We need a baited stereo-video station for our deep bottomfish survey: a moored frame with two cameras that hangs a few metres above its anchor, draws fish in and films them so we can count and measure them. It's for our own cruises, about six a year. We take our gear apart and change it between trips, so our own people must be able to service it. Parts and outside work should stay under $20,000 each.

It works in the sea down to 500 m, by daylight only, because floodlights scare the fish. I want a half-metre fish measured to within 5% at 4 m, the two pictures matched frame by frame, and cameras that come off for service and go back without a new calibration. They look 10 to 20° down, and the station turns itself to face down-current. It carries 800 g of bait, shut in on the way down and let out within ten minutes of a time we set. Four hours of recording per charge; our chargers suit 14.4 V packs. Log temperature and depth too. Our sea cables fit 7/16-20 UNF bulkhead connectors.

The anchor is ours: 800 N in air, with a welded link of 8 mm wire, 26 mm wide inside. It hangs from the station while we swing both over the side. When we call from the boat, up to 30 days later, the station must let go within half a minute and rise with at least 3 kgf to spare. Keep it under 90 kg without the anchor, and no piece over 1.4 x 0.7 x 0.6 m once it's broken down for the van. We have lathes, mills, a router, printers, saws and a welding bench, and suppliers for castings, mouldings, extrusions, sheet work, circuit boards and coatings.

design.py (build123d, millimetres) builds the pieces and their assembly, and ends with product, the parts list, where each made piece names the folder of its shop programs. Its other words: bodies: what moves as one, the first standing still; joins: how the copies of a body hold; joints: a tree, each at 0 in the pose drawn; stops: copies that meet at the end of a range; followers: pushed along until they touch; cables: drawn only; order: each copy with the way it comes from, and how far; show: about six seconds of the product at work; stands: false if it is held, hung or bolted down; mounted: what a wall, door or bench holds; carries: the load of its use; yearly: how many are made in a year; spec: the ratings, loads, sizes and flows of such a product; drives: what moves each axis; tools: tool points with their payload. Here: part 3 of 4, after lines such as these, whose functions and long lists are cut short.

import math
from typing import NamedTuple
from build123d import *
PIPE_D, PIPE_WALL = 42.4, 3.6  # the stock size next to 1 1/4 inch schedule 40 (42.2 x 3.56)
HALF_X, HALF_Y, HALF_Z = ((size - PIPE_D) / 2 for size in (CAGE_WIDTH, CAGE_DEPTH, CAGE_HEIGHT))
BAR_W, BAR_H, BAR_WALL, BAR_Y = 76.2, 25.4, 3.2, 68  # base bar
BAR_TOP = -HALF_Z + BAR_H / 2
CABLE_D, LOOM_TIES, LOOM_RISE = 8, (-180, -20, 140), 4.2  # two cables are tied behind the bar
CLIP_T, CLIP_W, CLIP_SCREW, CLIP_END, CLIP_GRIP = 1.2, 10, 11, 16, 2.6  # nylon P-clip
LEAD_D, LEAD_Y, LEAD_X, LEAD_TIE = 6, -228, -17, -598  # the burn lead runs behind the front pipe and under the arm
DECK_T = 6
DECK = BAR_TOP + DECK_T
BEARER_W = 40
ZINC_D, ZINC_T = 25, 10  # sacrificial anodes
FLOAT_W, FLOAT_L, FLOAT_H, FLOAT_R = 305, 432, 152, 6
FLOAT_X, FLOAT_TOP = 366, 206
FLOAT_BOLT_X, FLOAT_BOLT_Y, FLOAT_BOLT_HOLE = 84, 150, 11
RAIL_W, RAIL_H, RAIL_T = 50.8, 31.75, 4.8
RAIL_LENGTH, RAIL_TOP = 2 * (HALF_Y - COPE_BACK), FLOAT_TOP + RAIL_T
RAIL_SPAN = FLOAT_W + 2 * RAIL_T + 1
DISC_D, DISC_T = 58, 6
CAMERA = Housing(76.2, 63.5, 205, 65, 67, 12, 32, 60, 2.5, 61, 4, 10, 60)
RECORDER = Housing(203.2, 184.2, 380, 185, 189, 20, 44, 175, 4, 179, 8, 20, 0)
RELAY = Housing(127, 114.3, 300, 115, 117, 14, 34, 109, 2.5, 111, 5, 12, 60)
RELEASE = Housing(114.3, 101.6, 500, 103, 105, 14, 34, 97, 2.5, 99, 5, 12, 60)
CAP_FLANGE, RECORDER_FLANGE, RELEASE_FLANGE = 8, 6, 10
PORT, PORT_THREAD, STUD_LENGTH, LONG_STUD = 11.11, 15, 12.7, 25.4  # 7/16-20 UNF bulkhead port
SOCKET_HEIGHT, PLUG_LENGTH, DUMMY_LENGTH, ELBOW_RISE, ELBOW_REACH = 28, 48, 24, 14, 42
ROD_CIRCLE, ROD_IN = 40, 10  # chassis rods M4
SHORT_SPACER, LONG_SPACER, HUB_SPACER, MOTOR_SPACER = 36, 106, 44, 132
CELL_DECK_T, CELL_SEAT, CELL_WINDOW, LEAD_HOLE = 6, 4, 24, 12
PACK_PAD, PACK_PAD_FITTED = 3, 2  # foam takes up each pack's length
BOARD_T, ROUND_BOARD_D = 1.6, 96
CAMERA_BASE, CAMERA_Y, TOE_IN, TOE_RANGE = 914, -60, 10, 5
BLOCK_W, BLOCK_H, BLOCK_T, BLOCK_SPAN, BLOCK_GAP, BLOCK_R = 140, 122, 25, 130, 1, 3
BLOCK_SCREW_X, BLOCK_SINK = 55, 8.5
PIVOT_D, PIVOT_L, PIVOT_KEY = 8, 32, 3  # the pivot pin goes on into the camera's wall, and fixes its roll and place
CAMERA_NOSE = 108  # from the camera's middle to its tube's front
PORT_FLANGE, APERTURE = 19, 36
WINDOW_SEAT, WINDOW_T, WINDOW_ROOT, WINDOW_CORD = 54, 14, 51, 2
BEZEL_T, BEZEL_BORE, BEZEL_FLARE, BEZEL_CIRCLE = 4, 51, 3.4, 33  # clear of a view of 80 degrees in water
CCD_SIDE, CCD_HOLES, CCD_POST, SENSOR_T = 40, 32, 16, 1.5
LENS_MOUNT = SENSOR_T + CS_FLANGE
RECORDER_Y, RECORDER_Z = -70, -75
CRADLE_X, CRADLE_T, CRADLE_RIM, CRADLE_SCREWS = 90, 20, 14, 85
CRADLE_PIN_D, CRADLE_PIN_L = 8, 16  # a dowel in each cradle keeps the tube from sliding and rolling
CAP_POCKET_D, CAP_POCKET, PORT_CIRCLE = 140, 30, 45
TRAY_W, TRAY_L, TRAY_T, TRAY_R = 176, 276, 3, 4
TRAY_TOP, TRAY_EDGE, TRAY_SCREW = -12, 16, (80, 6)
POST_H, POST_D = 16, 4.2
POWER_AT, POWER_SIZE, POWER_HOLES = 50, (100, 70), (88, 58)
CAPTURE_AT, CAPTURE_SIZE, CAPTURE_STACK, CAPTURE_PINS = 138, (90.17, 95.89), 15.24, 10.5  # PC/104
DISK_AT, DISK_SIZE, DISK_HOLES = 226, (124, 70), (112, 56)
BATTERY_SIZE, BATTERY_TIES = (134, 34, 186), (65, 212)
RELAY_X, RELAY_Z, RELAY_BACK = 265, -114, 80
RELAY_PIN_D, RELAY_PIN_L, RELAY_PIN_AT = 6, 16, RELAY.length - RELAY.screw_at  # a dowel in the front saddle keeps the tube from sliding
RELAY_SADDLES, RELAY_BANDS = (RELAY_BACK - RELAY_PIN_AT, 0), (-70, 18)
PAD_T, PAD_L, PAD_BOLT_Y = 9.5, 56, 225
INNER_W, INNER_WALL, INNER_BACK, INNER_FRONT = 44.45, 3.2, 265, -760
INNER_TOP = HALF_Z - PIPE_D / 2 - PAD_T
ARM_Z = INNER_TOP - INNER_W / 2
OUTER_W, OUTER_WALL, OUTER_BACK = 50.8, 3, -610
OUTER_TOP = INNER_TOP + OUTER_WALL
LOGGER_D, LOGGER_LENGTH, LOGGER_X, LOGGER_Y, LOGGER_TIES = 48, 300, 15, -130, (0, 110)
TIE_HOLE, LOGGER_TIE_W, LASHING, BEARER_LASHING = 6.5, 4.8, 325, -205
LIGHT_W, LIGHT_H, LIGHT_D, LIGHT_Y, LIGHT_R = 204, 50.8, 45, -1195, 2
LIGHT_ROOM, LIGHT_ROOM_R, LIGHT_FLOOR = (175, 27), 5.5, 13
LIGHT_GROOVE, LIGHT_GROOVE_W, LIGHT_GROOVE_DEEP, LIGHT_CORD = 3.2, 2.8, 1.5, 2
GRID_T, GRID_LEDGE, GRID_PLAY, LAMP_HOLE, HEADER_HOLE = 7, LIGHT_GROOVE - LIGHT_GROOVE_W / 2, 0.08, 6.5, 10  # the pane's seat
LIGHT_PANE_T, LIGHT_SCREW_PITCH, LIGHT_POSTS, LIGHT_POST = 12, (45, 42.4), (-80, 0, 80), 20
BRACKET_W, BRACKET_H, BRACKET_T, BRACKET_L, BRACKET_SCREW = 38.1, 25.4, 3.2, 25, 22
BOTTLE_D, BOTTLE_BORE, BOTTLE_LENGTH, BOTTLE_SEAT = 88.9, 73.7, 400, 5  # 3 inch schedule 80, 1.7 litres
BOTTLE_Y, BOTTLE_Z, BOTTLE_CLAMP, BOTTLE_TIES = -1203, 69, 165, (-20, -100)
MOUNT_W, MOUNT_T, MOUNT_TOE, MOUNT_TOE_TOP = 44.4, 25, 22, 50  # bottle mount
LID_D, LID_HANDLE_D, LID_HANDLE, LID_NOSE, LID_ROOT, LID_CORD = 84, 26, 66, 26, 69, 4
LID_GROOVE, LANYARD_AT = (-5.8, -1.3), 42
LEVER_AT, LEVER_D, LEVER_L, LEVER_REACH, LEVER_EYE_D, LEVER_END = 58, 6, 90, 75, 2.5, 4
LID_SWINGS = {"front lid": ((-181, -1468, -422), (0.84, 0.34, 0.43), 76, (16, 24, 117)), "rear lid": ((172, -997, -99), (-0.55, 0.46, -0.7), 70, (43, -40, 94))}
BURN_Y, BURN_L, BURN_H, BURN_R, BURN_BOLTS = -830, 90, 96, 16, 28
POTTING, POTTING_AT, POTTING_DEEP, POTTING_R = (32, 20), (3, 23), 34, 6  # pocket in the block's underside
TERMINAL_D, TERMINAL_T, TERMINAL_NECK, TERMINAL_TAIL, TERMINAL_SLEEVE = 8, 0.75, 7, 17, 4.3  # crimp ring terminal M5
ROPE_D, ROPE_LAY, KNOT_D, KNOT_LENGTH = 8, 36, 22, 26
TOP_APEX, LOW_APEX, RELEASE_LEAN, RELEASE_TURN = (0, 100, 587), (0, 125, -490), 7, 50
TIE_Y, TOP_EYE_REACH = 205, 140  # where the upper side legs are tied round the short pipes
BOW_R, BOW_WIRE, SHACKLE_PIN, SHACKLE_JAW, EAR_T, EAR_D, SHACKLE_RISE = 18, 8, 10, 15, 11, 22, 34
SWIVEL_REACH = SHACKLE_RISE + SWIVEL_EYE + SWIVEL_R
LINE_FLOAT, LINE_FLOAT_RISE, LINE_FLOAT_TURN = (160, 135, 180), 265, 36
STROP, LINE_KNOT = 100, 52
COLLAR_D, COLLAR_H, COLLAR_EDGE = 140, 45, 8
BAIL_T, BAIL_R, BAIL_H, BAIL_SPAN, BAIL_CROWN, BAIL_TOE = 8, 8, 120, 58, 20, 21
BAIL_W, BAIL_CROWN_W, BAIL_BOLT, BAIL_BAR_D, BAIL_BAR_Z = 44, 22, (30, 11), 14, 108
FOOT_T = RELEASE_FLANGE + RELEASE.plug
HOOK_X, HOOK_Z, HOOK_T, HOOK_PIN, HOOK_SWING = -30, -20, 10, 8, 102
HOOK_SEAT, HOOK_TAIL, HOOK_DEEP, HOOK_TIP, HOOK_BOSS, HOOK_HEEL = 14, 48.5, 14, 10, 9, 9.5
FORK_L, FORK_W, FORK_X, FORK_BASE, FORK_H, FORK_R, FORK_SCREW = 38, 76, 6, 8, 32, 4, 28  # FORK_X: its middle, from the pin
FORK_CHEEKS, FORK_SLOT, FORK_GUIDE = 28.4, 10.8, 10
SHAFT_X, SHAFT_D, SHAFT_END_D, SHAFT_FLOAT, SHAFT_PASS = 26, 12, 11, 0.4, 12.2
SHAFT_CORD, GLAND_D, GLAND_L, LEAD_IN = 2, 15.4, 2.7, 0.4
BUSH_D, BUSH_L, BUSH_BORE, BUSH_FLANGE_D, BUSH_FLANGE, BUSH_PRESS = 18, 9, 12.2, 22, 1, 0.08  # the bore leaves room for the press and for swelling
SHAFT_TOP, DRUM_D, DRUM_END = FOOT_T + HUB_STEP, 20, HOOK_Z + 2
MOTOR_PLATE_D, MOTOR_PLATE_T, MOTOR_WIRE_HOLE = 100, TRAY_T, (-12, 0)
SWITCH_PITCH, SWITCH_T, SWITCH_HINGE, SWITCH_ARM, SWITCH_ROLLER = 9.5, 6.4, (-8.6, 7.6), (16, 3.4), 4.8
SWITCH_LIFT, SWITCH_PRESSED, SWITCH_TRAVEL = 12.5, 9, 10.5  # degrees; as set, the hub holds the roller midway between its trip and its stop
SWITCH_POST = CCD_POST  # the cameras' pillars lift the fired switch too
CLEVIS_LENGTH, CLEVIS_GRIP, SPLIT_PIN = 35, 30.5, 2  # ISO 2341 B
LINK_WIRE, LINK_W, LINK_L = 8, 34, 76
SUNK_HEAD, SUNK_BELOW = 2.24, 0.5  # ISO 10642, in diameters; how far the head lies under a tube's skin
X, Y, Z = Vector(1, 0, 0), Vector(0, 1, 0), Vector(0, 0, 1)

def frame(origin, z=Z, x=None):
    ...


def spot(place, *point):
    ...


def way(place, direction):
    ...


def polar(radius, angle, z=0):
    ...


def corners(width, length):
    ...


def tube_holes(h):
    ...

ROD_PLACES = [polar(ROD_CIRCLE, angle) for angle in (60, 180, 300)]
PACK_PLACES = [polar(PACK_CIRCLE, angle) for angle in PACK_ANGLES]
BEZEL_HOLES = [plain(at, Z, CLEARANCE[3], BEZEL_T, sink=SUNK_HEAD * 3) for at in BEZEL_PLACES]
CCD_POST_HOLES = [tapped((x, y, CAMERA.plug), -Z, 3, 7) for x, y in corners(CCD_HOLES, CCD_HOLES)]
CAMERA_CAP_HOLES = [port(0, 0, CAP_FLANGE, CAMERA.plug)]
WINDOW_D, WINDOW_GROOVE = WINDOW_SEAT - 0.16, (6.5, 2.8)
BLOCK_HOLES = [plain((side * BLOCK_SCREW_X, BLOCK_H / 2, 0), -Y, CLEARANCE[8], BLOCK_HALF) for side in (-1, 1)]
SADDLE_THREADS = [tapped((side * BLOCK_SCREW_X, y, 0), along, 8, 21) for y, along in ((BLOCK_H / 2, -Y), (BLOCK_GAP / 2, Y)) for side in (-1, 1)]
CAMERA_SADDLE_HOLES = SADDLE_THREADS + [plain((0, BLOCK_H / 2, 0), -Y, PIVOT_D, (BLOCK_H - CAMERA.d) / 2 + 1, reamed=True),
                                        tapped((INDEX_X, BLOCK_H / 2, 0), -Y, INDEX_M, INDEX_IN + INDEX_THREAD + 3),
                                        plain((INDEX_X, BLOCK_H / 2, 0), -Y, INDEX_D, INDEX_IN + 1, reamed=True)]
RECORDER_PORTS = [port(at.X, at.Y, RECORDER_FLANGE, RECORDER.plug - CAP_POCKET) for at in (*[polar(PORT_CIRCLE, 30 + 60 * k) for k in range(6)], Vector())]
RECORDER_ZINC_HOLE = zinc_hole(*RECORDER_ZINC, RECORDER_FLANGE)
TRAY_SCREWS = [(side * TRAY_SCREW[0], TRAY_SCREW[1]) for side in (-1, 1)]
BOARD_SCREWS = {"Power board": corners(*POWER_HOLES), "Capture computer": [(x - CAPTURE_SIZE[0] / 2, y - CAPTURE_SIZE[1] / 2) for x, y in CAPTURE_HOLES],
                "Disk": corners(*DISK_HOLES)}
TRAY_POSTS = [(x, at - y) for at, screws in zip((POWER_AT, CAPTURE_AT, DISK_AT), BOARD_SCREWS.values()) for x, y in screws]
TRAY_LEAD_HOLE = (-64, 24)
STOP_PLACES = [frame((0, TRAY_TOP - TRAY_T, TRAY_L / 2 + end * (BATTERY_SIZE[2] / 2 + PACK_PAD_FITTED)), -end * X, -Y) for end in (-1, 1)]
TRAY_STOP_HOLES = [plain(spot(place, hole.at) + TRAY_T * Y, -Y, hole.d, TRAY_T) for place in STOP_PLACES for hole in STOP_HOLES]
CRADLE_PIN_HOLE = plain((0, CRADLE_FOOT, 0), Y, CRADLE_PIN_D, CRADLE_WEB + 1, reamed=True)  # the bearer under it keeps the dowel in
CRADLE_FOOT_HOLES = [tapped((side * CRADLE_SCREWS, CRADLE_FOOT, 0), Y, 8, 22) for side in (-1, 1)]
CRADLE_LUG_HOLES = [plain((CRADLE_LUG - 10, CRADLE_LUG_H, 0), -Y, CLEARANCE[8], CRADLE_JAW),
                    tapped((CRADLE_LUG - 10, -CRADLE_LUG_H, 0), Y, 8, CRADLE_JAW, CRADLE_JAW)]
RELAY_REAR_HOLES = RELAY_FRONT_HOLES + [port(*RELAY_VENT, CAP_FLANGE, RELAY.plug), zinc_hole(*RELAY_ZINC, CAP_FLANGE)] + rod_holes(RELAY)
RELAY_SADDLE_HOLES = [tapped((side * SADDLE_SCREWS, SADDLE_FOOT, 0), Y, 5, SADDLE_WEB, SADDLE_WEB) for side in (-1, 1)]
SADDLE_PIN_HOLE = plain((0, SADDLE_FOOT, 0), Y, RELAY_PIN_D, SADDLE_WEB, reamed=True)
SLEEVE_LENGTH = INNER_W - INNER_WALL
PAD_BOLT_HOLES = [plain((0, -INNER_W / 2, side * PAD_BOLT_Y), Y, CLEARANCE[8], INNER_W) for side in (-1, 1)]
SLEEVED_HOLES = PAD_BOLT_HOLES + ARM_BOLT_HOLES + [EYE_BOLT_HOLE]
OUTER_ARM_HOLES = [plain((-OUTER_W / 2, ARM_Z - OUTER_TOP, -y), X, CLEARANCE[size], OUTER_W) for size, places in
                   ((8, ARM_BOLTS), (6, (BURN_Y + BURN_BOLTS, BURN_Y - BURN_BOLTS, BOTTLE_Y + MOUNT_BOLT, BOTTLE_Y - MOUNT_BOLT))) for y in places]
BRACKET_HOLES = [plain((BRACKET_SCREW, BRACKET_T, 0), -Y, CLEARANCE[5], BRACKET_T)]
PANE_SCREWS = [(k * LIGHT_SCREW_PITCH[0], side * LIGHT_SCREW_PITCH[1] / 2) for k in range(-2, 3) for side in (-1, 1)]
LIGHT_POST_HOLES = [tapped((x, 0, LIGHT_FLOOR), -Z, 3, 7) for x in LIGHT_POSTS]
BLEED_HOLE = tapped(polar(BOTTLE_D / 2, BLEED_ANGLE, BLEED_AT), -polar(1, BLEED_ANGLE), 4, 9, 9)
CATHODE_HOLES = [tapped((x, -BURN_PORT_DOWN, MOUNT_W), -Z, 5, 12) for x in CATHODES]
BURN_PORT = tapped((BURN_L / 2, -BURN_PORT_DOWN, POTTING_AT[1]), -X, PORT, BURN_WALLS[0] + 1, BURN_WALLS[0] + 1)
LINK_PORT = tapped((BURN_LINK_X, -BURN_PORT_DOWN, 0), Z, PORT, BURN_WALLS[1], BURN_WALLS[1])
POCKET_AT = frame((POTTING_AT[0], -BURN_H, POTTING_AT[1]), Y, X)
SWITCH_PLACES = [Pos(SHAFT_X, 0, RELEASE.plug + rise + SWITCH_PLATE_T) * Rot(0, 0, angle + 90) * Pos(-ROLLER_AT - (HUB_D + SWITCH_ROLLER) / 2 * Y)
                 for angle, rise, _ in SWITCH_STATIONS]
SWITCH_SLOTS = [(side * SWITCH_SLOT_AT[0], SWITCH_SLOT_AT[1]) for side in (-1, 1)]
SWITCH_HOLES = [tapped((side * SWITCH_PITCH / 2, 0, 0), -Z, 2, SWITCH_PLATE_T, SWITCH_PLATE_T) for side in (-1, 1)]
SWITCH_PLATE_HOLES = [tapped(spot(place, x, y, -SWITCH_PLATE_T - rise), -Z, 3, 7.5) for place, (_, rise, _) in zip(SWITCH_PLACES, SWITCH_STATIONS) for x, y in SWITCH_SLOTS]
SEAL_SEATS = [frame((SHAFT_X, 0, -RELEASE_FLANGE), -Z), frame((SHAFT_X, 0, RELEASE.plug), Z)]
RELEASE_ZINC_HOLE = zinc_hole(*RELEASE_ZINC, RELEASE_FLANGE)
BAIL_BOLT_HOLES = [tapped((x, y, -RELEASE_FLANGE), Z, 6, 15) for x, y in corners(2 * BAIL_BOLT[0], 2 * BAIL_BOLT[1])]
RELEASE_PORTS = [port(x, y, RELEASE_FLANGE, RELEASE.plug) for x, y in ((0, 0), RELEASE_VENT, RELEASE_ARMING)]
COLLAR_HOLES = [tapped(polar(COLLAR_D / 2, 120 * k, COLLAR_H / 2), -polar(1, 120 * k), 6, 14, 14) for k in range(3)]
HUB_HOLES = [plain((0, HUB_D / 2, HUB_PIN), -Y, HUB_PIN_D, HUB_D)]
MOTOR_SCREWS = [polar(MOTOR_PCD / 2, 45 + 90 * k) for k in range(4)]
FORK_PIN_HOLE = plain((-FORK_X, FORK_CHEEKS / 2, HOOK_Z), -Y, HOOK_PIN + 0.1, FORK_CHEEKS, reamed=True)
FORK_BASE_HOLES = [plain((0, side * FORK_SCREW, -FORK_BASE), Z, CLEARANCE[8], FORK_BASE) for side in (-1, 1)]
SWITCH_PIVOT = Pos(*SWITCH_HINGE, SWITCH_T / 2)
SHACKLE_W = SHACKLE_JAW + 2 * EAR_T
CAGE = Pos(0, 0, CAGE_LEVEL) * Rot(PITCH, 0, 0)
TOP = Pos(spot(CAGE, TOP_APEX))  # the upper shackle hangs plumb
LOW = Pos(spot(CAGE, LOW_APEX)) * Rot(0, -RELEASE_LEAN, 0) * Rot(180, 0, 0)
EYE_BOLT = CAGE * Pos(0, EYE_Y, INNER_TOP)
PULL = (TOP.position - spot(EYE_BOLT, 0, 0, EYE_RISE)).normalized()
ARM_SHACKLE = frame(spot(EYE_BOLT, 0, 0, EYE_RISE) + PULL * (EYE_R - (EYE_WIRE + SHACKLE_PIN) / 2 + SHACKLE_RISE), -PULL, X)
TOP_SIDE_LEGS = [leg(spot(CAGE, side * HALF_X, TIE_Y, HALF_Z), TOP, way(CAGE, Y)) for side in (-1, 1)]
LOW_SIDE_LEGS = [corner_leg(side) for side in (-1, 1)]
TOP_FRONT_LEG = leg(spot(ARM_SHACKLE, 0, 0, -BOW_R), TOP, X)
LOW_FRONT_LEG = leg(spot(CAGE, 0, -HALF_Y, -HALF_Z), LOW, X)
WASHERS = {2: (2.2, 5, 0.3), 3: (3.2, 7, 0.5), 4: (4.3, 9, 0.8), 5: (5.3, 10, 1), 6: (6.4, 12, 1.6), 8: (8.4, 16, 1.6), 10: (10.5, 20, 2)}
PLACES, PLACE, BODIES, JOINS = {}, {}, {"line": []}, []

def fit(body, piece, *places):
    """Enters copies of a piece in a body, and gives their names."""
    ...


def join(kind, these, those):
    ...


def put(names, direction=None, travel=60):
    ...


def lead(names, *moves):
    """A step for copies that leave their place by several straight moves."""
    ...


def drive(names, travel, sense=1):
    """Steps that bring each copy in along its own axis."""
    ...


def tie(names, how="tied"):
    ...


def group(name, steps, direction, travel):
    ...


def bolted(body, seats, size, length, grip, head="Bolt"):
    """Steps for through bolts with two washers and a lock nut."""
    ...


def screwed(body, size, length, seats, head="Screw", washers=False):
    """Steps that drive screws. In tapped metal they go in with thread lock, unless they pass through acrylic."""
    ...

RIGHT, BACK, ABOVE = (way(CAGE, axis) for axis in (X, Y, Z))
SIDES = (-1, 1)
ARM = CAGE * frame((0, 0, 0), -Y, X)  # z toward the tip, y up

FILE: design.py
def weld_cage():
    """TIG welded in a jig, floor first."""
    corner = {(x, y, z): fit("cage", "Corner", CAGE * frame((x * HALF_X, y * HALF_Y, z * HALF_Z), -z * Z, -x * X if x * y * z < 0 else -y * Y))
              for z in SIDES for x in SIDES for y in SIDES}
    long = {(y, z): fit("cage", "Long pipe", CAGE * frame((0, y * HALF_Y, z * HALF_Z), X, Z)) for z in SIDES for y in SIDES}
    short = {(x, z): fit("cage", "Short pipe", CAGE * frame((x * HALF_X, 0, z * HALF_Z), Y, Z)) for z in SIDES for x in SIDES}
    upright = {(x, y): fit("cage", "Upright", CAGE * frame((x * HALF_X, y * HALF_Y, 0), Z, Y)) for x in SIDES for y in SIDES}
    for (x, y, z), name in corner.items():
        join("weld", name, long[y, z] + short[x, z] + upright[x, y])
    bar = fit("cage", "Base bar", CAGE * frame((0, BAR_Y, -HALF_Z), X, Y))
    bearers = (fit("cage", "Cradle bearer", *[CAGE * frame((side * CRADLE_X, 0, BAR_TOP), Y, -X) for side in SIDES])
               + fit("cage", "Relay bearer", CAGE * frame((RELAY_X, 0, BAR_TOP), Y, -X)))
    plates = fit("cage", "Camera plate", CAGE * Pos(0, 0, DECK) * Rot(0, 180, 0), CAGE * Pos(0, 0, BAR_TOP))
    join("weld", bar, short[-1, -1] + short[1, -1])
    join("weld", bearers + plates, bar + long[-1, -1])
    rails, straps = [], []
    for side, plate in zip(SIDES, plates):
        join("weld", [plate], short[side, -1])
        pair = fit("cage", "Float rail", *[CAGE * frame((side * FLOAT_X + edge * RAIL_SPAN / 2, 0, RAIL_TOP), -edge * Y, -edge * X) for edge in SIDES])
        across = fit("cage", "Float strap", *[CAGE * frame((side * FLOAT_X, end * FLOAT_BOLT_Y, FLOAT_TOP), X, Y) for end in SIDES])
        join("weld", pair, across + long[-1, 1] + long[1, 1])
        rails, straps = rails + pair, straps + across
    pads = fit("cage", "Arm pad", *[CAGE * frame((0, end * PAD_BOLT_Y, INNER_TOP), end * Y, -end * X) for end in SIDES])
    for end, pad in zip(SIDES, pads):
        join("weld", [pad], long[end, 1])
    return (put(corner[-1, -1, -1]) + put(short[-1, -1], BACK) + put(corner[-1, 1, -1], BACK) + put(long[-1, -1] + long[1, -1] + bar, RIGHT)
            + put(short[1, -1], RIGHT) + put(corner[1, -1, -1] + corner[1, 1, -1], RIGHT) + put(bearers + plates, ABOVE)
            + put(sum(upright.values(), []), ABOVE) + put([corner[x, y, 1][0] for x in SIDES for y in SIDES], ABOVE)
            + put(long[-1, 1], ABOVE) + put(rails, BACK) + put(long[1, 1], BACK) + put(short[-1, 1] + short[1, 1] + straps, ABOVE) + put(pads, -ABOVE))


def far_end(place, h):
    return place * Pos(0, 0, h.length) * Rot(180, 0, 0)


def ringed(body, piece, place, h):
    """A cap, and the steps that start it off with its two O-rings."""
    name = fit(body, piece, place)
    rings = fit(body, f"O-ring {h.ring}x{h.cord}", *[place * Pos(0, 0, start + h.groove / 2) for start in h.grooves])
    return name, put(name) + [step for ring in rings for step in drive([ring], h.plug)]


def desiccant(body, place, on):
    name = fit(body, "Desiccant", place)
    join("glue", name, on)  # taped on
    return drive(name, 20)


def zinc(body, seat):
    return drive(fit(body, "Zinc anode", seat), 15) + screwed(body, 5, 16, [seat * Pos(0, 0, ZINC_T)])


def close(body, name, place, h, near_steps, far_steps):
    """Slides the tube over the chassis on the first cap, plugs the service loops into the second cap, sets that in and drives the radial screws."""
    along, seats = way(place, Z), [place * hole.seat * Pos(0, 0, -SUNK_BELOW) for hole in tube_holes(h)]
    return (near_steps + put(fit(body, name, place), along, h.length + 5) + group(f"{body} {name} lid", far_steps, along, h.plug + 20)
            + screwed(body, h.screw, h.screw_length, seats, "Sunk screw"))


SOCKETS, LEAD_PLUGS = {}, {}
SPACERS = {SHORT_SPACER: "Short spacer", LONG_SPACER: "Long spacer", HUB_SPACER: "Hub spacer", MOTOR_SPACER: "Motor spacer"}


def socket(body, name, seat, piece="Socket"):
    SOCKETS[name] = body, seat
    return drive(fit(body, piece, seat), LONG_STUD + 2)


def plug(name, piece="Plug"):
    body, seat = SOCKETS[name]
    return drive(fit(body, piece, seat * Pos(0, 0, SOCKET_HEIGHT)), 15)


def lead_plug(name, wall, on):
    """On the inner face of a closing cap, behind one of its sockets."""
    body, seat = SOCKETS[name]
    LEAD_PLUGS[name] = seat * Pos(0, 0, -wall) * Rot(180, 0, 0)
    pair = fit(body, "Lead plug", LEAD_PLUGS[name])
    join("glue", pair, on)
    return drive(pair, 20)


def stack(body, place, layers, rod_length):
    """Threads spacers, decks and boards on three rods. A layer is (spacer's length, thickness, what gives its steps)."""
    steps = drive(fit(body, f"Rod M4x{rod_length}", *[place * Pos(at + (rod_length - ROD_IN) * Z) for at in ROD_PLACES]), ROD_IN + 5)
    z, up = 0, way(place, Z)
    for gap, thickness, layer in layers:
        steps += drive(fit(body, SPACERS[gap], *[place * Pos(at + z * Z) for at in ROD_PLACES]), rod_length - z)
        z += gap
        steps += layer(place * Pos(0, 0, z), up, rod_length - z)
        z += thickness
    return steps + drive(fit(body, "Lock nut M4", *[place * Pos(at + z * Z) for at in ROD_PLACES]), 20)


def single(body, piece):
    return lambda place, up, travel: put(fit(body, piece, place), up, travel)


def cell_layers(body, deck, first_spacer):
    def upper(place, up, travel):
        return put(fit(body, deck, place * Pos(0, 0, CELL_DECK_T) * Rot(180, 0, 0)), up, travel)

    return [(first_spacer, CELL_DECK_T, single(body, deck)), (LONG_SPACER, CELL_DECK_T, upper)]


def load_cells(body, board):
    """The packs slide in from the side, under a round board, once the stack is bolted up; they are changed the same way."""
    floor = board * Pos(0, 0, -SHORT_SPACER - CELL_DECK_T - LONG_SPACER - CELL_SEAT)
    steps, packs = [], []
    for at in PACK_PLACES:
        pack, pad = fit(body, "Cell pack", floor * Pos(at + PACK_PAD_FITTED * Z)), fit(body, "Pack pad", floor * Pos(at))
        join("glue", pad, pack)
        steps += group(f"{pack[0]} with its pad", put(pack) + drive(pad, 10, -1), way(floor, at).normalized(), 60)
        packs += pack
    strap = fit(body, "Pack tie", floor * Pos(0, 0, CELL_SEAT + LONG_SPACER / 2))
    join("tie", strap, packs)
    return steps + tie(strap)


RECORDER_AT = CAGE * frame((-RECORDER.length / 2, RECORDER_Y, RECORDER_Z), X, Y)
TRAY_AT = RECORDER_AT * Pos(0, 0, RECORDER.plug)
POWER, CAPTURE, DISK = (TRAY_AT * frame((0, TRAY_TOP - TRAY_T + POST_H, at), Y, X) for at in (POWER_AT, CAPTURE_AT, DISK_AT))
RECORDER_USES = {"left camera out": "Socket", "download": "Data socket", "arming": "Socket", "relief": "Vent", "trigger out": "Socket",
                 "right camera out": "Socket", "purge": "Vent"}


def build_recorder():
    along, up = way(TRAY_AT, Z), way(TRAY_AT, Y)
    tray = fit("cage", "Tray", TRAY_AT)
    posts = fit("cage", "Clinch standoff", *[TRAY_AT * frame((x, TRAY_TOP - TRAY_T, z), Y) for x, z in TRAY_POSTS])
    battery = fit("cage", "Battery", TRAY_AT * Pos(0, TRAY_TOP - TRAY_T - BATTERY_SIZE[1] / 2, TRAY_L / 2))
    ties = fit("cage", "Battery tie", *[TRAY_AT * Pos(0, 0, z) for z in BATTERY_TIES])
    join("tie", ties, battery + tray)
    bush = fit("cage", "Lead bush", TRAY_AT * frame((TRAY_LEAD_HOLE[0], TRAY_TOP - TRAY_T, TRAY_LEAD_HOLE[1]), Y))
    join("press", posts + bush, tray)  # the posts are clinched and the bush snaps in
    stops = fit("cage", "Battery stop", *[TRAY_AT * place for place in STOP_PLACES])
    pads = fit("cage", "Stop pad", *[TRAY_AT * place * frame((BRACKET_W / 2, 0, 0), -Y, X) for place in STOP_PLACES])
    for pad, stop in zip(pads, stops):
        join("glue", [pad], [stop])
    chassis = put(tray) + put(posts, -up, POST_H + 3) + drive(bush, 10) + put(stops, -up)
    chassis += bolted("cage", [TRAY_AT * hole.seat for hole in TRAY_STOP_HOLES], 4, 16, TRAY_T + BRACKET_T, "Screw")
    chassis += drive(pads, 10) + put(battery, -up) + tie(ties)
    for (piece, screws), place in zip(BOARD_SCREWS.items(), (POWER, CAPTURE, DISK)):
        chassis += put(fit("cage", piece, place), up) + screwed("cage", 3, 6, [place * Pos(x, y, BOARD_T) for x, y in screws])
    chassis += put(fit("cage", "End ring", TRAY_AT * Pos(0, 0, TRAY_L)), along)
    chassis += screwed("cage", 5, 16, [TRAY_AT * frame((x, y, TRAY_L - TRAY_T), -Z) for x, y in TRAY_SCREWS], washers=True)
    _, near = ringed("cage", "Recorder port cap", RECORDER_AT, RECORDER)
    for (use, piece), hole in zip(RECORDER_USES.items(), RECORDER_PORTS):
        near += socket("cage", use, RECORDER_AT * hole.seat, piece)
    near += zinc("cage", RECORDER_AT * RECORDER_ZINC_HOLE.seat)
    near += group("recorder chassis", chassis, along, 40) + screwed("cage", 5, 12, [TRAY_AT * Pos(x, y, TRAY_T) for x, y in TRAY_SCREWS])
    blind, far = ringed("cage", "Recorder blind cap", far_end(RECORDER_AT, RECORDER), RECORDER)
    far += desiccant("cage", far_end(RECORDER_AT, RECORDER) * Pos(0, 0, RECORDER.plug - CAP_POCKET), blind)
    steps = close("cage", "Recorder tube", RECORDER_AT, RECORDER, near, far)
    feet = []
    for side in SIDES:
        place = CAGE * frame((side * CRADLE_X, RECORDER_Y, RECORDER_Z), X, Y)
        cradle = fit("cage", "Cradle", place)
        dowel = fit("cage", f"Dowel {CRADLE_PIN_D}x{CRADLE_PIN_L}", place * CRADLE_PIN_HOLE.seat * Pos(0, 0, -CRADLE_PIN_L))
        join("clamp", cradle, ["Recorder tube-1"])
        join("press", dowel, cradle)
        steps += put(cradle, RIGHT * side, 160) + drive(dowel, 20) + screwed("cage", 8, 40, [place * CRADLE_LUG_HOLES[0].seat])
        feet += [place * hole.seat * Pos(0, 0, DECK_T) for hole in CRADLE_FOOT_HOLES]
    return [{"group": "recorder", "steps": steps}] + lead(["@recorder"], ABOVE * 20, BACK * -400) + screwed("cage", 8, 25, feet, "Bolt")


RELAY_AT = CAGE * frame((RELAY_X, RELAY_BACK, RELAY_Z), -Y, X)
RELAY_BOARD = RELAY_AT * Pos(0, 0, RELAY.plug + 2 * SHORT_SPACER + 2 * CELL_DECK_T + LONG_SPACER)


def build_relay():
    front = far_end(RELAY_AT, RELAY)
    _, near = ringed("cage", "Relay rear cap", RELAY_AT, RELAY)
    near += socket("cage", "trigger in", RELAY_AT * RELAY_REAR_HOLES[0].seat) + drive(fit("cage", "Vent", RELAY_AT * RELAY_REAR_HOLES[1].seat), 15)
    near += zinc("cage", RELAY_AT * RELAY_REAR_HOLES[2].seat)
    layers = [*cell_layers("cage", "Relay deck", SHORT_SPACER), (SHORT_SPACER, BOARD_T, single("cage", "Relay board"))]
    near += stack("cage", RELAY_AT * Pos(0, 0, RELAY.plug), layers, 210) + load_cells("cage", RELAY_BOARD)
    lid, far = ringed("cage", "Relay front cap", front, RELAY)
    far += socket("cage", "burn out", front * frame((0, 0, -CAP_FLANGE), -Z, polar(1, 12))) + desiccant("cage", front * Pos(0, 28, RELAY.plug), lid)
    far += lead_plug("burn out", CAP_FLANGE + RELAY.plug, lid)
    housing = close("cage", "Relay tube", RELAY_AT, RELAY, near, far)
    saddles = [RELAY_AT * Pos(0, 0, RELAY_BACK - y) for y in RELAY_SADDLES]
    bands = fit("cage", "Relay band", *[RELAY_AT * Pos(0, 0, RELAY_BACK - y) for y in RELAY_BANDS])
    join("tie", bands, ["Relay tube-1", "Relay bearer-1"])
    feet = [place * hole.seat * Pos(0, 0, DECK_T) for place in saddles for hole in RELAY_SADDLE_HOLES]
    blocks, dowel = fit("cage", "Relay saddle", *saddles), fit("cage", f"Dowel {RELAY_PIN_D}x{RELAY_PIN_L}", saddles[0] * frame(SADDLE_PIN_HOLE.at, Y))
    join("press", dowel, blocks[:1])
    return (put(blocks, ABOVE) + screwed("cage", 5, 16, feet) + drive(dowel, 20)
            + [{"group": "relay housing", "steps": housing}] + lead(["@relay housing"], ABOVE * 30, BACK * -480) + tie(bands))


def camera_frame(side):
    """At the middle of a camera; z runs back along its optical axis, y up."""
    return CAGE * Pos(side * CAMERA_BASE / 2, CAMERA_Y, DECK + BLOCK_H / 2) * Rot(0, 0, -side * TOE_IN) * frame((0, 0, 0), Y, -X)


CAMERAS, INDEXES = {"left camera": -1, "right camera": 1}, {}


def build_camera(body):
    side = CAMERAS[body]
    middle = camera_frame(side)
    place, back = middle * Pos(0, 0, -CAMERA_NOSE), way(middle, Z)
    face, ccd = place * Pos(0, 0, -PORT_FLANGE), place * Pos(0, 0, CAMERA.plug + CCD_POST)
    _, near = ringed(body, "Port cap", place, CAMERA)
    window = put(fit(body, "Camera window", face)) + drive(fit(body, f"O-ring {WINDOW_ROOT}x{WINDOW_CORD}",
                                                               face * Pos(0, 0, WINDOW_GROOVE[0] + WINDOW_GROOVE[1] / 2)), 15)
    near += group(body + " window", window, -back, 30) + put(fit(body, "Bezel", face * Pos(0, 0, -BEZEL_T)), -back)
    near += screwed(body, 3, 10, [face * Pos(0, 0, -BEZEL_T) * hole.seat for hole in BEZEL_HOLES], "Sunk screw")
    imager = put(fit(body, "CCD board", ccd)) + drive(fit(body, "Lens", ccd * Pos(0, 0, -LENS_MOUNT)), 10, -1)
    near += drive(fit(body, f"Standoff M3x{CCD_POST}", *[place * hole.seat for hole in CCD_POST_HOLES]), 10) + group(body + " imager", imager, back, 60)
    near += screwed(body, 3, 6, [ccd * Pos(x, y, BOARD_T) for x, y in corners(CCD_HOLES, CCD_HOLES)])
    rear = far_end(place, CAMERA)
    lid, far = ringed(body, "Camera cap", rear, CAMERA)
    far += socket(body, body, rear * CAMERA_CAP_HOLES[0].seat) + desiccant(body, rear * Pos(0, 17, CAMERA.plug), lid)
    far += lead_plug(body, CAP_FLANGE + CAMERA.plug, lid)
    housing = close(body, "Camera tube", place, CAMERA, near, far)
    blocks = [middle * Pos(0, 0, end * BLOCK_SPAN / 2) for end in SIDES]
    saddles = fit(body, "Camera saddle", *[block * frame((0, 0, 0), -side * Z, side * X) for block in blocks])  # index hole inboard
    clamps, dowel = fit(body, "Camera clamp", *blocks), fit(body, "Grooved pin", blocks[0] * frame((0, PIVOT_KEY - 0.5 - CAMERA.d / 2, 0), -Y))
    join("press", dowel, saddles[:1])
    join("clamp", saddles + clamps, [f"Camera tube-{len(PLACES['Camera tube'])}"])
    seats = [block * hole.seat * Pos(0, 0, -BLOCK_SINK) for block in blocks for hole in BLOCK_HOLES]
    steps = put(saddles[:1]) + drive(dowel, PIVOT_L) + put(saddles[1:], back) + group(body + " housing", housing, ABOVE, 80)
    steps += put(clamps, ABOVE) + screwed(body, 8, 70, seats)
    feet = [PLACE[saddle] * hole.seat * Pos(0, 0, DECK_T) for saddle in saddles for hole in SADDLE_THREADS[:2]]
    index = body.replace("camera", "index")
    INDEXES[index] = PLACE[saddles[1]] * CAMERA_SADDLE_HOLES[-1].seat * Pos(0, 0, DECK_T)
    return ([{"group": body, "steps": steps}] + lead(["@" + body], ABOVE * 20, BACK * -400) + drive(fit(index, "Index screw", INDEXES[index]), 25)
            + screwed(body, 8, 25, feet, "Bolt", washers=True) + zinc("cage", CAGE * frame((side * CAMERA_BASE / 2, CAMERA_Y, BAR_TOP), -Z)))


def hang_floats():
    """The blocks go in from the front, below the upper pipe, and are lifted under their rails."""
    floats, seats = [], []
    for side in SIDES:
        floats += fit("cage", "Float", CAGE * Pos(side * FLOAT_X, 0, FLOAT_TOP))
        seats += [CAGE * Pos(side * FLOAT_X + x, y, RAIL_TOP) for x, y in corners(2 * FLOAT_BOLT_X, 2 * FLOAT_BOLT_Y)]
    under = [seat * Pos(0, 0, -RAIL_T - FLOAT_H) * Rot(180, 0, 0) for seat in seats]
    return (lead(floats, ABOVE * -30, BACK * -520) + drive(fit("cage", "Float disc", *seats, *under), 20)
            + bolted("cage", [seat * Pos(0, 0, DISC_T) for seat in seats], 10, 190, RAIL_T + FLOAT_H + 2 * DISC_T))


def shackle(body, place):
    """The bow, and the step that screws its pin in."""
    return fit(body, "Shackle", place), drive(fit(body, "Shackle pin", place * frame((SHACKLE_W / 2, 0, SHACKLE_RISE), X, Z)), SHACKLE_W + 5)


INNER_AT = ARM * Pos(0, ARM_Z, 0)


def build_inner_arm():
    arm, logger = fit("cage", "Inner arm", INNER_AT), fit("cage", "Logger", CAGE * frame((LOGGER_X, LOGGER_Y, ARM_Z - (INNER_W + LOGGER_D) / 2), Y))
    ties = fit("cage", "Logger tie", *[INNER_AT * Pos(0, 0, -y) for y in LOGGER_TIES])
    join("tie", ties, arm + logger)
    under = EYE_BOLT * Pos(0, 0, -INNER_W) * Rot(180, 0, 0)
    *bolt_places, eye_place = [INNER_AT * hole.seat * Pos(0, 0, -SLEEVE_LENGTH) for hole in SLEEVED_HOLES]
    sleeves = fit("cage", "Arm sleeve", *bolt_places) + fit("cage", "Eye sleeve", eye_place)
    join("glue", sleeves, arm)  # epoxy keeps them in when the arm is stowed
    return (group("inner arm", put(arm) + drive(sleeves, 60), -BACK, 600)
            + screwed("cage", 8, 55, [INNER_AT * hole.seat for hole in PAD_BOLT_HOLES], "Bolt", washers=True)
            + put(logger, -ABOVE, 30) + tie(ties) + drive(fit("cage", "Lifting eye", EYE_BOLT), 70)
            + drive(fit("cage", "Washer M10", under), 25) + drive(fit("cage", "Lock nut M10", under * Pos(0, 0, WASHERS[10][2])), 25))


OUTER_AT = ARM * Pos(0, OUTER_TOP, 0)
LIGHT_AT = CAGE * frame((0, LIGHT_Y, OUTER_TOP + LIGHT_H / 2), Y, -X)
LIGHT_BOARD_AT = LIGHT_AT * Pos(0, 0, LIGHT_FLOOR + LIGHT_POST)
BOTTLE_AT = ARM * Pos(0, BOTTLE_Z, -BOTTLE_Y)
BURN_AT = CAGE * frame((-MOUNT_W / 2, BURN_Y, INNER_TOP), X, Y)
TERMINALS = [BURN_AT * frame(hole.at + WASHERS[5][2] * Z, Z, -Y) for hole in CATHODE_HOLES]


def build_light():
    case, battery = fit("cage", "Light case", LIGHT_AT), fit("cage", "Light battery", LIGHT_AT * Pos(-34, 0, LIGHT_FLOOR))
    join("glue", battery, case)  # hook-and-loop tape
    top = LIGHT_AT * Pos(0, 0, LIGHT_D)
    return (put(case) + drive(battery, 40) + desiccant("cage", LIGHT_AT * Pos(40, 0, LIGHT_FLOOR), case)
            + drive(fit("cage", f"Standoff M3x{LIGHT_POST}", *[LIGHT_AT * hole.seat for hole in LIGHT_POST_HOLES]), 40)
            + drive(fit("cage", "Light board", LIGHT_BOARD_AT), 20) + screwed("cage", 3, 6, [LIGHT_BOARD_AT * Pos(x, 0, BOARD_T) for x in LIGHT_POSTS])
            + drive(fit("cage", "Lamp grid", top * Pos(0, 0, -GRID_T)), 20)
            + drive(fit("cage", "Light seal", top * Pos(0, 0, -LIGHT_GROOVE_DEEP / 2)), 10) + drive(fit("cage", "Light pane", top), 20)
            + screwed("cage", 3, 20, [top * Pos(x, y, LIGHT_PANE_T) for x, y in PANE_SCREWS], washers=True))


def build_outer_arm():
    arm = fit("cage", "Outer arm", OUTER_AT)
    brackets = [CAGE * frame((side * OUTER_W / 2, LIGHT_Y + LIGHT_FLOOR / 2, OUTER_TOP), side * Y, side * X) for side in SIDES]
    welded = fit("cage", "Light bracket", *brackets)
    join("weld", welded, arm)
    steps = put(arm) + put(welded, ABOVE) + group("sync light", build_light(), ABOVE, 40)
    steps += screwed("cage", 5, 12, [place * BRACKET_HOLES[0].seat for place in brackets], "Bolt")
    holder, resin = fit("cage", "Burn block", BURN_AT), fit("cage", "Potting", BURN_AT * POCKET_AT)
    join("glue", resin, holder)
    block = put(holder) + socket("cage", "burn in", BURN_AT * BURN_PORT.seat, "Long socket") + socket("cage", "burn wire", BURN_AT * LINK_PORT.seat)
    block += tie(resin, "poured") + drive(fit("cage", "Washer M5", *[BURN_AT * hole.seat for hole in CATHODE_HOLES]), 5)
    block += drive(fit("cage", "Ring terminal", *TERMINALS), 5) + screwed("cage", 5, 12, [place * Pos(0, 0, TERMINAL_T) for place in TERMINALS])
    ends = [BOTTLE_AT * Rot(0, turn, 0) * Pos(0, 0, BOTTLE_CLAMP) for turn in (0, 180)]
    bottle, mounts = fit("cage", "Bottle", BOTTLE_AT), fit("cage", "Bottle mount", *ends)
    liners, clamps = fit("cage", "Clamp liner", *ends), fit("cage", "Bottle clamp", *ends)
    ties = fit("cage", "Bottle tie", *[BOTTLE_AT * Pos(0, 0, z) for z in BOTTLE_TIES])
    for mount, liner, clamp in zip(mounts, liners, clamps):
        join("tie", [liner], [mount] + bottle)  # wrapped round them, and held by its clamp
        join("clamp", [clamp], [liner])
    join("tie", ties, bottle)
    bait = put(bottle) + put(mounts, ABOVE) + tie(liners) + tie(clamps, "opened") + tie(ties) + drive(fit("cage", "Bleed screw", BOTTLE_AT * BLEED_HOLE.seat), 10)
    seats = [OUTER_AT * hole.seat for hole in OUTER_ARM_HOLES]
    steps += group("burn unit", block, -ABOVE, 60) + group("bait bottle", bait, -ABOVE, 60) + bolted("cage", seats[2:], 6, 65, OUTER_W)
    return group("outer arm", steps, -BACK, 170) + bolted("cage", seats[:2], 8, 80, OUTER_W)


CLIPS = [CAGE * frame((x, LEAD_Y, BAR_TOP), -Z, Y) for x in (RELAY_X, CRADLE_X)]


def tie_loom():
    ties = fit("cage", "Loom tie", *[CAGE * frame((x, BAR_Y, -HALF_Z), X, Y) for x in LOOM_TIES])
    relief = fit("cage", "Lead tie", INNER_AT * Pos(0, 0, -LEAD_TIE))
    join("tie", ties, ["Base bar-1"])
    join("tie", relief, ["Inner arm-1"])
    return (tie(ties + relief) + drive(fit("cage", "P-clip", *CLIPS), 40)
            + screwed("cage", 4, 8, [clip * Pos(CLIP_SCREW, 0, CLIP_GRIP) for clip in CLIPS], washers=True))


LIDS = {}


def hang_lids():
    steps = []
    for (body, (at, axis, angle, _)), turn in zip(LID_SWINGS.items(), (0, 180)):
        shut = BOTTLE_AT * Rot(turn, 0, 0) * Pos(0, 0, BOTTLE_LENGTH / 2)
        swing = frame(spot(CAGE, at), way(CAGE, Vector(axis)))
        LIDS[body] = swing * Rot(0, 0, -angle) * swing.inverse() * shut
        lid = put(fit(body, "Lid", LIDS[body])) + drive(fit(body, f"O-ring {LID_ROOT}x{LID_CORD}", LIDS[body] * Pos(0, 0, sum(LID_GROOVE) / 2)), 30, -1)
        lid += drive(fit(body, "Lid lever", LIDS[body] * frame((LEVER_REACH + LEVER_END - LEVER_L, 0, LEVER_AT), X, -Z)), 30)
        steps += group(body, lid, -Z, 100)
    return steps


LOW_SWIVEL = LOW * Pos(0, 0, SHACKLE_RISE)
LOW_EYE = LOW_SWIVEL * Rot(0, 0, -RELEASE_TURN)
HEAD_AT = LOW_EYE * Pos(0, 0, SWIVEL_REACH - SHACKLE_RISE + STROP + BAIL_BAR_Z + RELEASE_FLANGE)  # z runs down
RELEASE_AT = far_end(HEAD_AT, RELEASE)  # z runs up
FOOT = RELEASE_AT * Pos(0, 0, -RELEASE_FLANGE)
SHAFT_AT = FOOT * Pos(SHAFT_X, 0)
HOOK_AT = FOOT * frame((HOOK_X, 0, HOOK_Z), -Y, X)
MOTOR_AT = SHAFT_AT * Pos(0, 0, FOOT_T + HUB_SPACER + MOTOR_PLATE_T) * Rot(180, 0, 0)
MOTOR_BOARD = FOOT * Pos(0, 0, FOOT_T + HUB_SPACER + MOTOR_PLATE_T + MOTOR_SPACER + 2 * CELL_DECK_T + LONG_SPACER + SHORT_SPACER)
RECEIVER_AT = MOTOR_BOARD * Pos(0, 0, BOARD_T + SHORT_SPACER)
LINK_BEND = (LINK_W - LINK_WIRE) / 2  # the inside of the link's bend rides on the two edges of the hook's back
LINK_AT = FOOT * Pos(HOOK_X + HOOK_SEAT, 0, HOOK_Z + LINK_W / 2 - math.sqrt(LINK_BEND**2 - (HOOK_T / 2) ** 2))
SWITCHES = dict(zip(("armed switch", "fired switch"), (RELEASE_AT * place for place in SWITCH_PLACES)))

def build_release():
    up, across = way(FOOT, Z), way(FOOT, Y)
    foot, near = ringed("release", "Release foot", RELEASE_AT, RELEASE)
    bushes = fit("release", "Bush", *[RELEASE_AT * seat for seat in SEAL_SEATS])
    seals = fit("release", f"O-ring {SHAFT_D}x{SHAFT_CORD}", *[RELEASE_AT * seat * Pos(0, 0, -BUSH_L - GLAND_L / 2) for seat in SEAL_SEATS])
    join("press", bushes, foot)
    shaft, hub_at = fit("release shaft", "Release shaft", SHAFT_AT), SHAFT_AT * Pos(0, 0, FOOT_T + BUSH_FLANGE)
    hub, pin = fit("release shaft", "Hub", hub_at), fit("release shaft", "Spring pin", hub_at * frame(HUB_HOLES[0].at, Y, X))
    join("press", pin, hub + shaft)
    near += drive(seals, 20) + drive(bushes, 15) + put(shaft, -up, SHAFT_TOP + 10) + put(hub, up) + drive(pin, 30)
    near += drive(fit("release", f"Standoff M3x{SWITCH_POST}", *[RELEASE_AT * hole.seat for hole in SWITCH_PLATE_HOLES[2:]]), 10)
    for (body, place), pressed in zip(SWITCHES.items(), (0, SWITCH_PRESSED)):
        lever = fit(body, "Switch lever", place * SWITCH_PIVOT * Rot(0, 0, SWITCH_LIFT - pressed))
        unit = put(fit("release", "Switch plate", place)) + put(fit("release", "Switch", place) + lever, up, 15)
        unit += screwed("release", 2, 10, [place * hole.seat * Pos(0, 0, SWITCH_T) for hole in SWITCH_HOLES], washers=True)
        near += [{"group": body, "steps": unit}] + lead(["@" + body], way(place, -Y) * 5, up * 50)
        near += screwed("release", 3, 10, [place * Pos(at) for at in SWITCH_SLOTS], washers=True)

    def motor(place, up, travel):
        plate, bush = fit("release", "Motor plate", place), fit("release", "Lead bush", place * Pos(*MOTOR_WIRE_HOLE))
        join("press", bush, plate)  # it snaps in
        steps = put(plate) + drive(bush, 10)
        steps += put(fit("release", "Gearbox", MOTOR_AT) + fit("release", "Motor", MOTOR_AT) + fit("release shaft", "Motor shaft", MOTOR_AT), up, 30)
        steps += screwed("release", 4, 10, [MOTOR_AT * Pos(at + MOTOR_PLATE_T * Z) for at in MOTOR_SCREWS])
        return group("release motor", steps, up, travel)

    layers = [(HUB_SPACER, MOTOR_PLATE_T, motor), *cell_layers("release", "Release deck", MOTOR_SPACER),
              (SHORT_SPACER, BOARD_T, single("release", "Motor board")), (SHORT_SPACER, BOARD_T, single("release", "Receiver"))]
    near += stack("release", RELEASE_AT * Pos(0, 0, RELEASE.plug), layers, 390) + load_cells("release", MOTOR_BOARD)
    head, far = ringed("release", "Release head", HEAD_AT, RELEASE)
    crown = HEAD_AT * Pos(0, 0, -RELEASE_FLANGE) * Rot(180, 0, 0)
    far += socket("release", "transducer", crown, "Transducer") + socket("release", "release relief", HEAD_AT * RELEASE_PORTS[1].seat, "Vent")
    far += socket("release", "release arming", HEAD_AT * RELEASE_PORTS[2].seat)
    far += lead_plug("transducer", FOOT_T, head) + lead_plug("release arming", FOOT_T, head) + desiccant("release", HEAD_AT * frame((28, 0, RELEASE.plug), Z, Y), head)
    legs, bar = fit("release", "Bail leg", crown, crown * Rot(0, 0, 180)), fit("release", "Bail bar", crown * frame((0, 0, BAIL_BAR_Z), X, Z))
    join("weld", bar, legs)
    far += group("bail", put(bar) + put(legs[:1], way(crown, X)) + put(legs[1:], way(crown, -X)), up, 70)
    for hole in BAIL_BOLT_HOLES:
        far += lead(fit("release", "Screw M6x20", HEAD_AT * hole.seat * Pos(0, 0, BAIL_T)), up * 22, way(HEAD_AT, hole.at.Y * Y).normalized() * 70)
    steps = close("release", "Release tube", RELEASE_AT, RELEASE, near, far)
    collar_at = RELEASE_AT * Pos(0, 0, RELEASE.length - COLLAR_H)
    seats = [collar_at * hole.seat * Pos(0, 0, 12 - (COLLAR_D - RELEASE.d) / 2) for hole in COLLAR_HOLES]
    steps += put(fit("release", "Collar", collar_at), up, 200) + drive(fit("release", "Set screw M6x12", *seats), 15)
    fork_at = FOOT * Pos(HOOK_X + FORK_X, 0)
    pin_at = fork_at * frame(FORK_PIN_HOLE.at, Y, X)
    hooked = put(fit("hook", "Hook", HOOK_AT)) + put(fit("anchor link", "Anchor link", LINK_AT), way(FOOT, X), HOOK_TAIL)
    latch = put(fit("release", "Fork", fork_at)) + group("hook and link", hooked, -up, 40) + drive(fit("release", "Clevis pin", pin_at), CLEVIS_LENGTH + 2)
    latch += put(fit("release", "Washer M8", pin_at * Pos(0, 0, -FORK_CHEEKS - WASHERS[8][2])), -across, 10)
    latch += tie(fit("release", "Split pin", pin_at * frame((HOOK_PIN / 2, 0, -CLEVIS_GRIP - SPLIT_PIN / 2), X, Y)), "opened")
    steps += group("latch", latch, way(FOOT, -X), 90) + screwed("release", 8, 25, [fork_at * hole.seat for hole in FORK_BASE_HOLES])
    return steps + zinc("release", RELEASE_AT * RELEASE_ZINC_HOLE.seat) + plug("release arming", "Arming plug")


def rig():
    """The lower shackle hangs under the cage's lift, ahead of its rear ties, so that all three legs pull.
    The taut bridles are taken as stiff, and as part of the cage."""
    bow, pin = shackle("cage", ARM_SHACKLE)
    steps = put(bow, PULL) + pin
    (top, top_pin), (low, low_pin) = shackle("cage", TOP), shackle("cage", LOW)
    legs = [("Top front leg", TOP_FRONT_LEG, bow, top), ("Top side leg", TOP_SIDE_LEGS[0], ["Short pipe-3"], top),
            ("Top side leg", TOP_SIDE_LEGS[1], ["Short pipe-4"], top),
            ("Low front leg", LOW_FRONT_LEG, ["Long pipe-1"], low), ("Low left leg", LOW_SIDE_LEGS[0], ["Corner-2"], low),
            ("Low right leg", LOW_SIDE_LEGS[1], ["Corner-4"], low)]
    steps += put(top, Z) + put(low, -Z)
    for piece, (place, *_), start, end in legs:
        name = fit("cage", piece, place)
        join("tie", name, start + end)
        steps += tie(name)
    swivel = TOP * Pos(0, 0, SHACKLE_RISE)
    lug, eye = fit("top swivel", "Swivel lug", swivel), fit("line", "Swivel eye", swivel)
    line = fit("line", "Float line", TOP * Pos(0, 0, SWIVEL_REACH) * Rot(0, 0, 90))
    marker = fit("line", "Line float", TOP * Pos(0, 0, LINE_FLOAT_RISE) * Rot(0, 0, LINE_FLOAT_TURN))
    join("tie", line, eye + marker)
    steps += put(lug + eye, Z) + top_pin + put(marker, Z) + tie(line, "threaded")
    lug, eye = fit("low swivel", "Swivel lug", LOW_SWIVEL), fit("release", "Swivel eye", LOW_EYE)
    strop = fit("release", "Strop", LOW_EYE * Pos(0, 0, SWIVEL_REACH - SHACKLE_RISE) * Rot(0, 0, 90))
    steps += put(lug + eye, way(LOW, Z)) + low_pin + group("acoustic release", build_release(), way(LOW, Z), 100) + tie(strop)
    join("tie", strop, eye + ["Bail bar-1"])
    return steps


ORDER = weld_cage() + hang_floats() + build_recorder() + build_relay() + build_camera("left camera") + build_camera("right camera")
ORDER += build_inner_arm() + build_outer_arm()
ORDER += [step for name in ("left camera out", "right camera out", "trigger out", "left camera", "right camera", "trigger in", "burn in") for step in plug(name)]
ORDER += plug("download", "Dummy plug") + plug("arming", "Arming plug") + plug("burn out", "Elbow plug") + plug("burn wire", "Burn wire")
ORDER += tie_loom() + hang_lids() + rig()


# ================================================================ cables and cords
CABLES = []
ROPE_GREEN, CORD_PALE, LATEX = "#9fe0cc plastic", "#dfe3cf plastic", "#d9c47a plastic"
LASHING_YELLOW = "#e3e04a plastic"
SOCKET_TOP = BOARD_T + 7


def via(place, *points, body=None):
    """Points of a cable in a place's frame: (x, y, z), or (x, y, z, direction) where it has to run straight."""
    return [(body, spot(place, *point[:3]), way(place, point[3]) if point[3:] else None) for point in points]


def cable(d, finish, body, *runs):
    points = sum(runs, [])
    chords = [(b[1] - a[1]).normalized() for a, b in zip(points, points[1:])]
    CABLES.append({"d": d, "finish": finish, "through": [[own or body, list(at), list((direction or before + after).normalized())]
                                                          for (own, at, direction), before, after in zip(points, chords[:1] + chords, chords + chords[-1:])]})


def outside(name, sense):
    """Where a cable leaves its plug (sense 1) or arrives at it (-1)."""
    body, seat = SOCKETS[name]
    return via(seat, (0, 0, SOCKET_HEIGHT + PLUG_LENGTH, sense * Z), body=body)


def inside(name, sense, wall, x=0):
    """From a bulkhead connector's stud through the cap's wall (sense 1), or the other way (-1)."""
    return via(SOCKETS[name][1], (x, 0, -STUD_LENGTH, -sense * Z), (x, 0, -wall - 1, -sense * Z))[::sense]


def header(place, at, sense, shift=0):
    """A keyed plug in a board's socket."""
    return via(place, (at[0] + shift, at[1], SOCKET_TOP, sense * Z))


def service_loop(place, radius, start, end, turns, angle):
    """Slack about a place's z, enough to plug a closing cap in while it is outside its tube."""
    quarters = round(4 * turns)
    return via(place, *[(*polar(radius, angle + 90 * k, start + (end - start) * k / quarters), polar(1, angle + 90 * (k + 1))) for k in range(quarters + 1)])


def knot(d, finish, body, place, core):
    """Two turns of cord round a line of diameter core, which runs along a place's z."""
    cable(d, finish, body, service_loop(place, (core + d) / 2, -d, d, 2, 0))


def lay_sea_cables():
    black, rear = "black rubber", BAR_Y + BAR_W / 2 + CABLE_D / 2
    upper, lower = ([(x, rear, -HALF_Z + side * LOOM_RISE, X) for x in LOOM_TIES] for side in (1, -1))
    cable(CABLE_D, black, "cage", outside("left camera out", 1),
          via(CAGE, (-325, -31, -12, -X), (-370, -22, -57, -Z), (-325, -12, -102, X), (-286, 10, -57, Z), (-325, 40, -16, -X), (-362, 110, -80),
              (-425, 200, -128, -X)), outside("left camera", -1))
    cable(CABLE_D, black, "cage", outside("right camera out", 1),
          via(CAGE, (-312, -8, -122), (-305, 70, -160), (-255, rear + 10, -200), *lower, (290, rear + 4, -HALF_Z - LOOM_RISE, X), (380, 160, -175),
              (440, 200, -135)), outside("right camera", -1))
    cable(CABLE_D, black, "cage", outside("trigger out", 1),
          via(CAGE, (-345, -70, -75, Z), (-310, -58, -36, X), (-282, -4, -70), (-276, 66, -140), (-240, rear + 6, -188), *upper, (195, 150, -190),
              (240, 218, -140)), outside("trigger in", -1))
    clipped = [point for clip in CLIPS for point in via(clip, (0, 0, CLIP_T + LEAD_D / 2, -Y))]
    cable(LEAD_D, black, "cage", via(SOCKETS["burn out"][1], (ELBOW_REACH, 0, SOCKET_HEIGHT + ELBOW_RISE, X)),
          via(CAGE, (350, -252, -148, -Z), (318, LEAD_Y, BAR_TOP - CLIP_T - LEAD_D / 2, -X)), clipped,
          via(CAGE, (40, LEAD_Y, BAR_TOP - 2), (2, -250, -165), (-14, -330, -100), (LEAD_X, -510, 90), (LEAD_X, LEAD_TIE, INNER_TOP - INNER_W - LEAD_D / 2, -Y)),
          outside("burn in", -1))
    pocket = BURN_AT * POCKET_AT
    for finish, terminal, x, sag in zip((CORD_PALE, "red plastic"), TERMINALS, (-8, 8), (16, 40)):  # the cathodes' leads loop under the block into the resin
        cable(2.2, finish, "cage", via(terminal, (TERMINAL_TAIL, 0, TERMINAL_SLEEVE / 2 - 0.5, X), (TERMINAL_TAIL + sag, 0, 6)),
              via(pocket, (x, 0, -sag - 4), (x, 0, 0, Z), (x, 0, POTTING_DEEP / 4, Z)), via(SOCKETS["burn in"][1], (0, 0, -LONG_STUD - 1, Z)))


def lay_cords():
    for side in SIDES:  # stays
        cable(3, CORD_PALE, "cage", via(CAGE, (side * (HALF_X - 24), -HALF_Y, HALF_Z - 24), (side * 26, -HALF_Y, PIPE_D / 2 - HALF_Z + 1)))
    cable(ROPE_D, ROPE_GREEN, "cage", via(CAGE, (12, -283, -215), (10, -367, -102), (10, -434, 17), (10, -510, 61), (6, -566, 116)))  # holds the arm down
    knot(ROPE_D, ROPE_GREEN, "cage", CAGE * frame((10, -434, 17), (0, -1, 1)), ROPE_D)
    cable(ROPE_D - 1, ROPE_GREEN, "cage", via(CAGE, (-8, -74, 480), (-42, -50, 565), (-72, -45, 643), (-87, -45, 730), (-91, -45, 800), (-70, -45, 868),
                                              (-31, -45, 905)))  # tails
    cable(ROPE_D - 1, ROPE_GREEN, "line", via(TOP, (-8, 0, SWIVEL_REACH + LINE_KNOT + 13), (-72, 0, SWIVEL_REACH + LINE_KNOT + 45)))
    hitch = (PIPE_D + ROPE_D) / 2
    for side, (place, _) in zip(SIDES, TOP_SIDE_LEGS):  # each upper side leg takes a turn round its upright, which keeps its eye from sliding
        corner = CAGE * frame((side * HALF_X, HALF_Y, HALF_Z), Z, side * X)
        turn = [(*polar(hitch, angle, -hitch), side * polar(1, angle + 90)) for angle in range(-90 * side, 270 * side, 90 * side)]
        cable(ROPE_D, ROPE_GREEN, "cage", via(corner, (-hitch - 4, side * (TIE_Y - HALF_Y + ROPE_D), -4), *turn, (-hitch - 8, -side * (hitch + 6), 6)),
              via(place, (0, 0, TOP_EYE_REACH, Z)))
    half = INNER_W / 2 + 2.5
    cable(5, LASHING_YELLOW, "cage", via(ARM, *[(x * half, ARM_Z + y * half, LASHING + k, direction) for k, (x, y, direction) in enumerate(
        ((-1, -1, Y), (-1, 0.8, Y), (-0.8, 1, X), (0.8, 1, X), (1, 0.8, -Y), (1, -1, -Y)))]))  # lashing
    x, z = BEARER_W / 2 + 2.5, DECK_T / 2 + 2.5
    bearer = CAGE * frame((-CRADLE_X, BEARER_LASHING, BAR_TOP + DECK_T / 2), -Y, X)
    cable(5, LASHING_YELLOW, "cage", via(bearer, (0, z, -3, X), (x - 4, z, -2, X), (x, 0, -2, -Y), (x - 4, -z, -1, -X), (4 - x, -z, 1, -X), (-x, 0, 2, Y),
                                         (4 - x, z, 2, X), (0, z, 3, X), (24, z + 4, 6)))  # and one round the left cradle's bearer
    knot(5, LASHING_YELLOW, "cage", bearer * frame((-4, z + 8, 0), X), 5)
    for place in PLACES["Shackle"]:  # a tie through its eye keeps each pin from unscrewing
        eye = SHACKLE_W / 2 + 8
        cable(1, "#f0401c plastic", "cage", via(place, (eye, 0, SHACKLE_RISE, -Z), (eye, 1, 27), (21, 5, 20), (14.8, 5.2, 17, -X), (9.4, 0, 16, -Y),
                                                (14.8, -5.2, 17, X), (25, -9, 27), (eye, -9, 39, Z), (eye, -4, 44, Y), (eye, 0, SHACKLE_RISE + 4, -Z)))
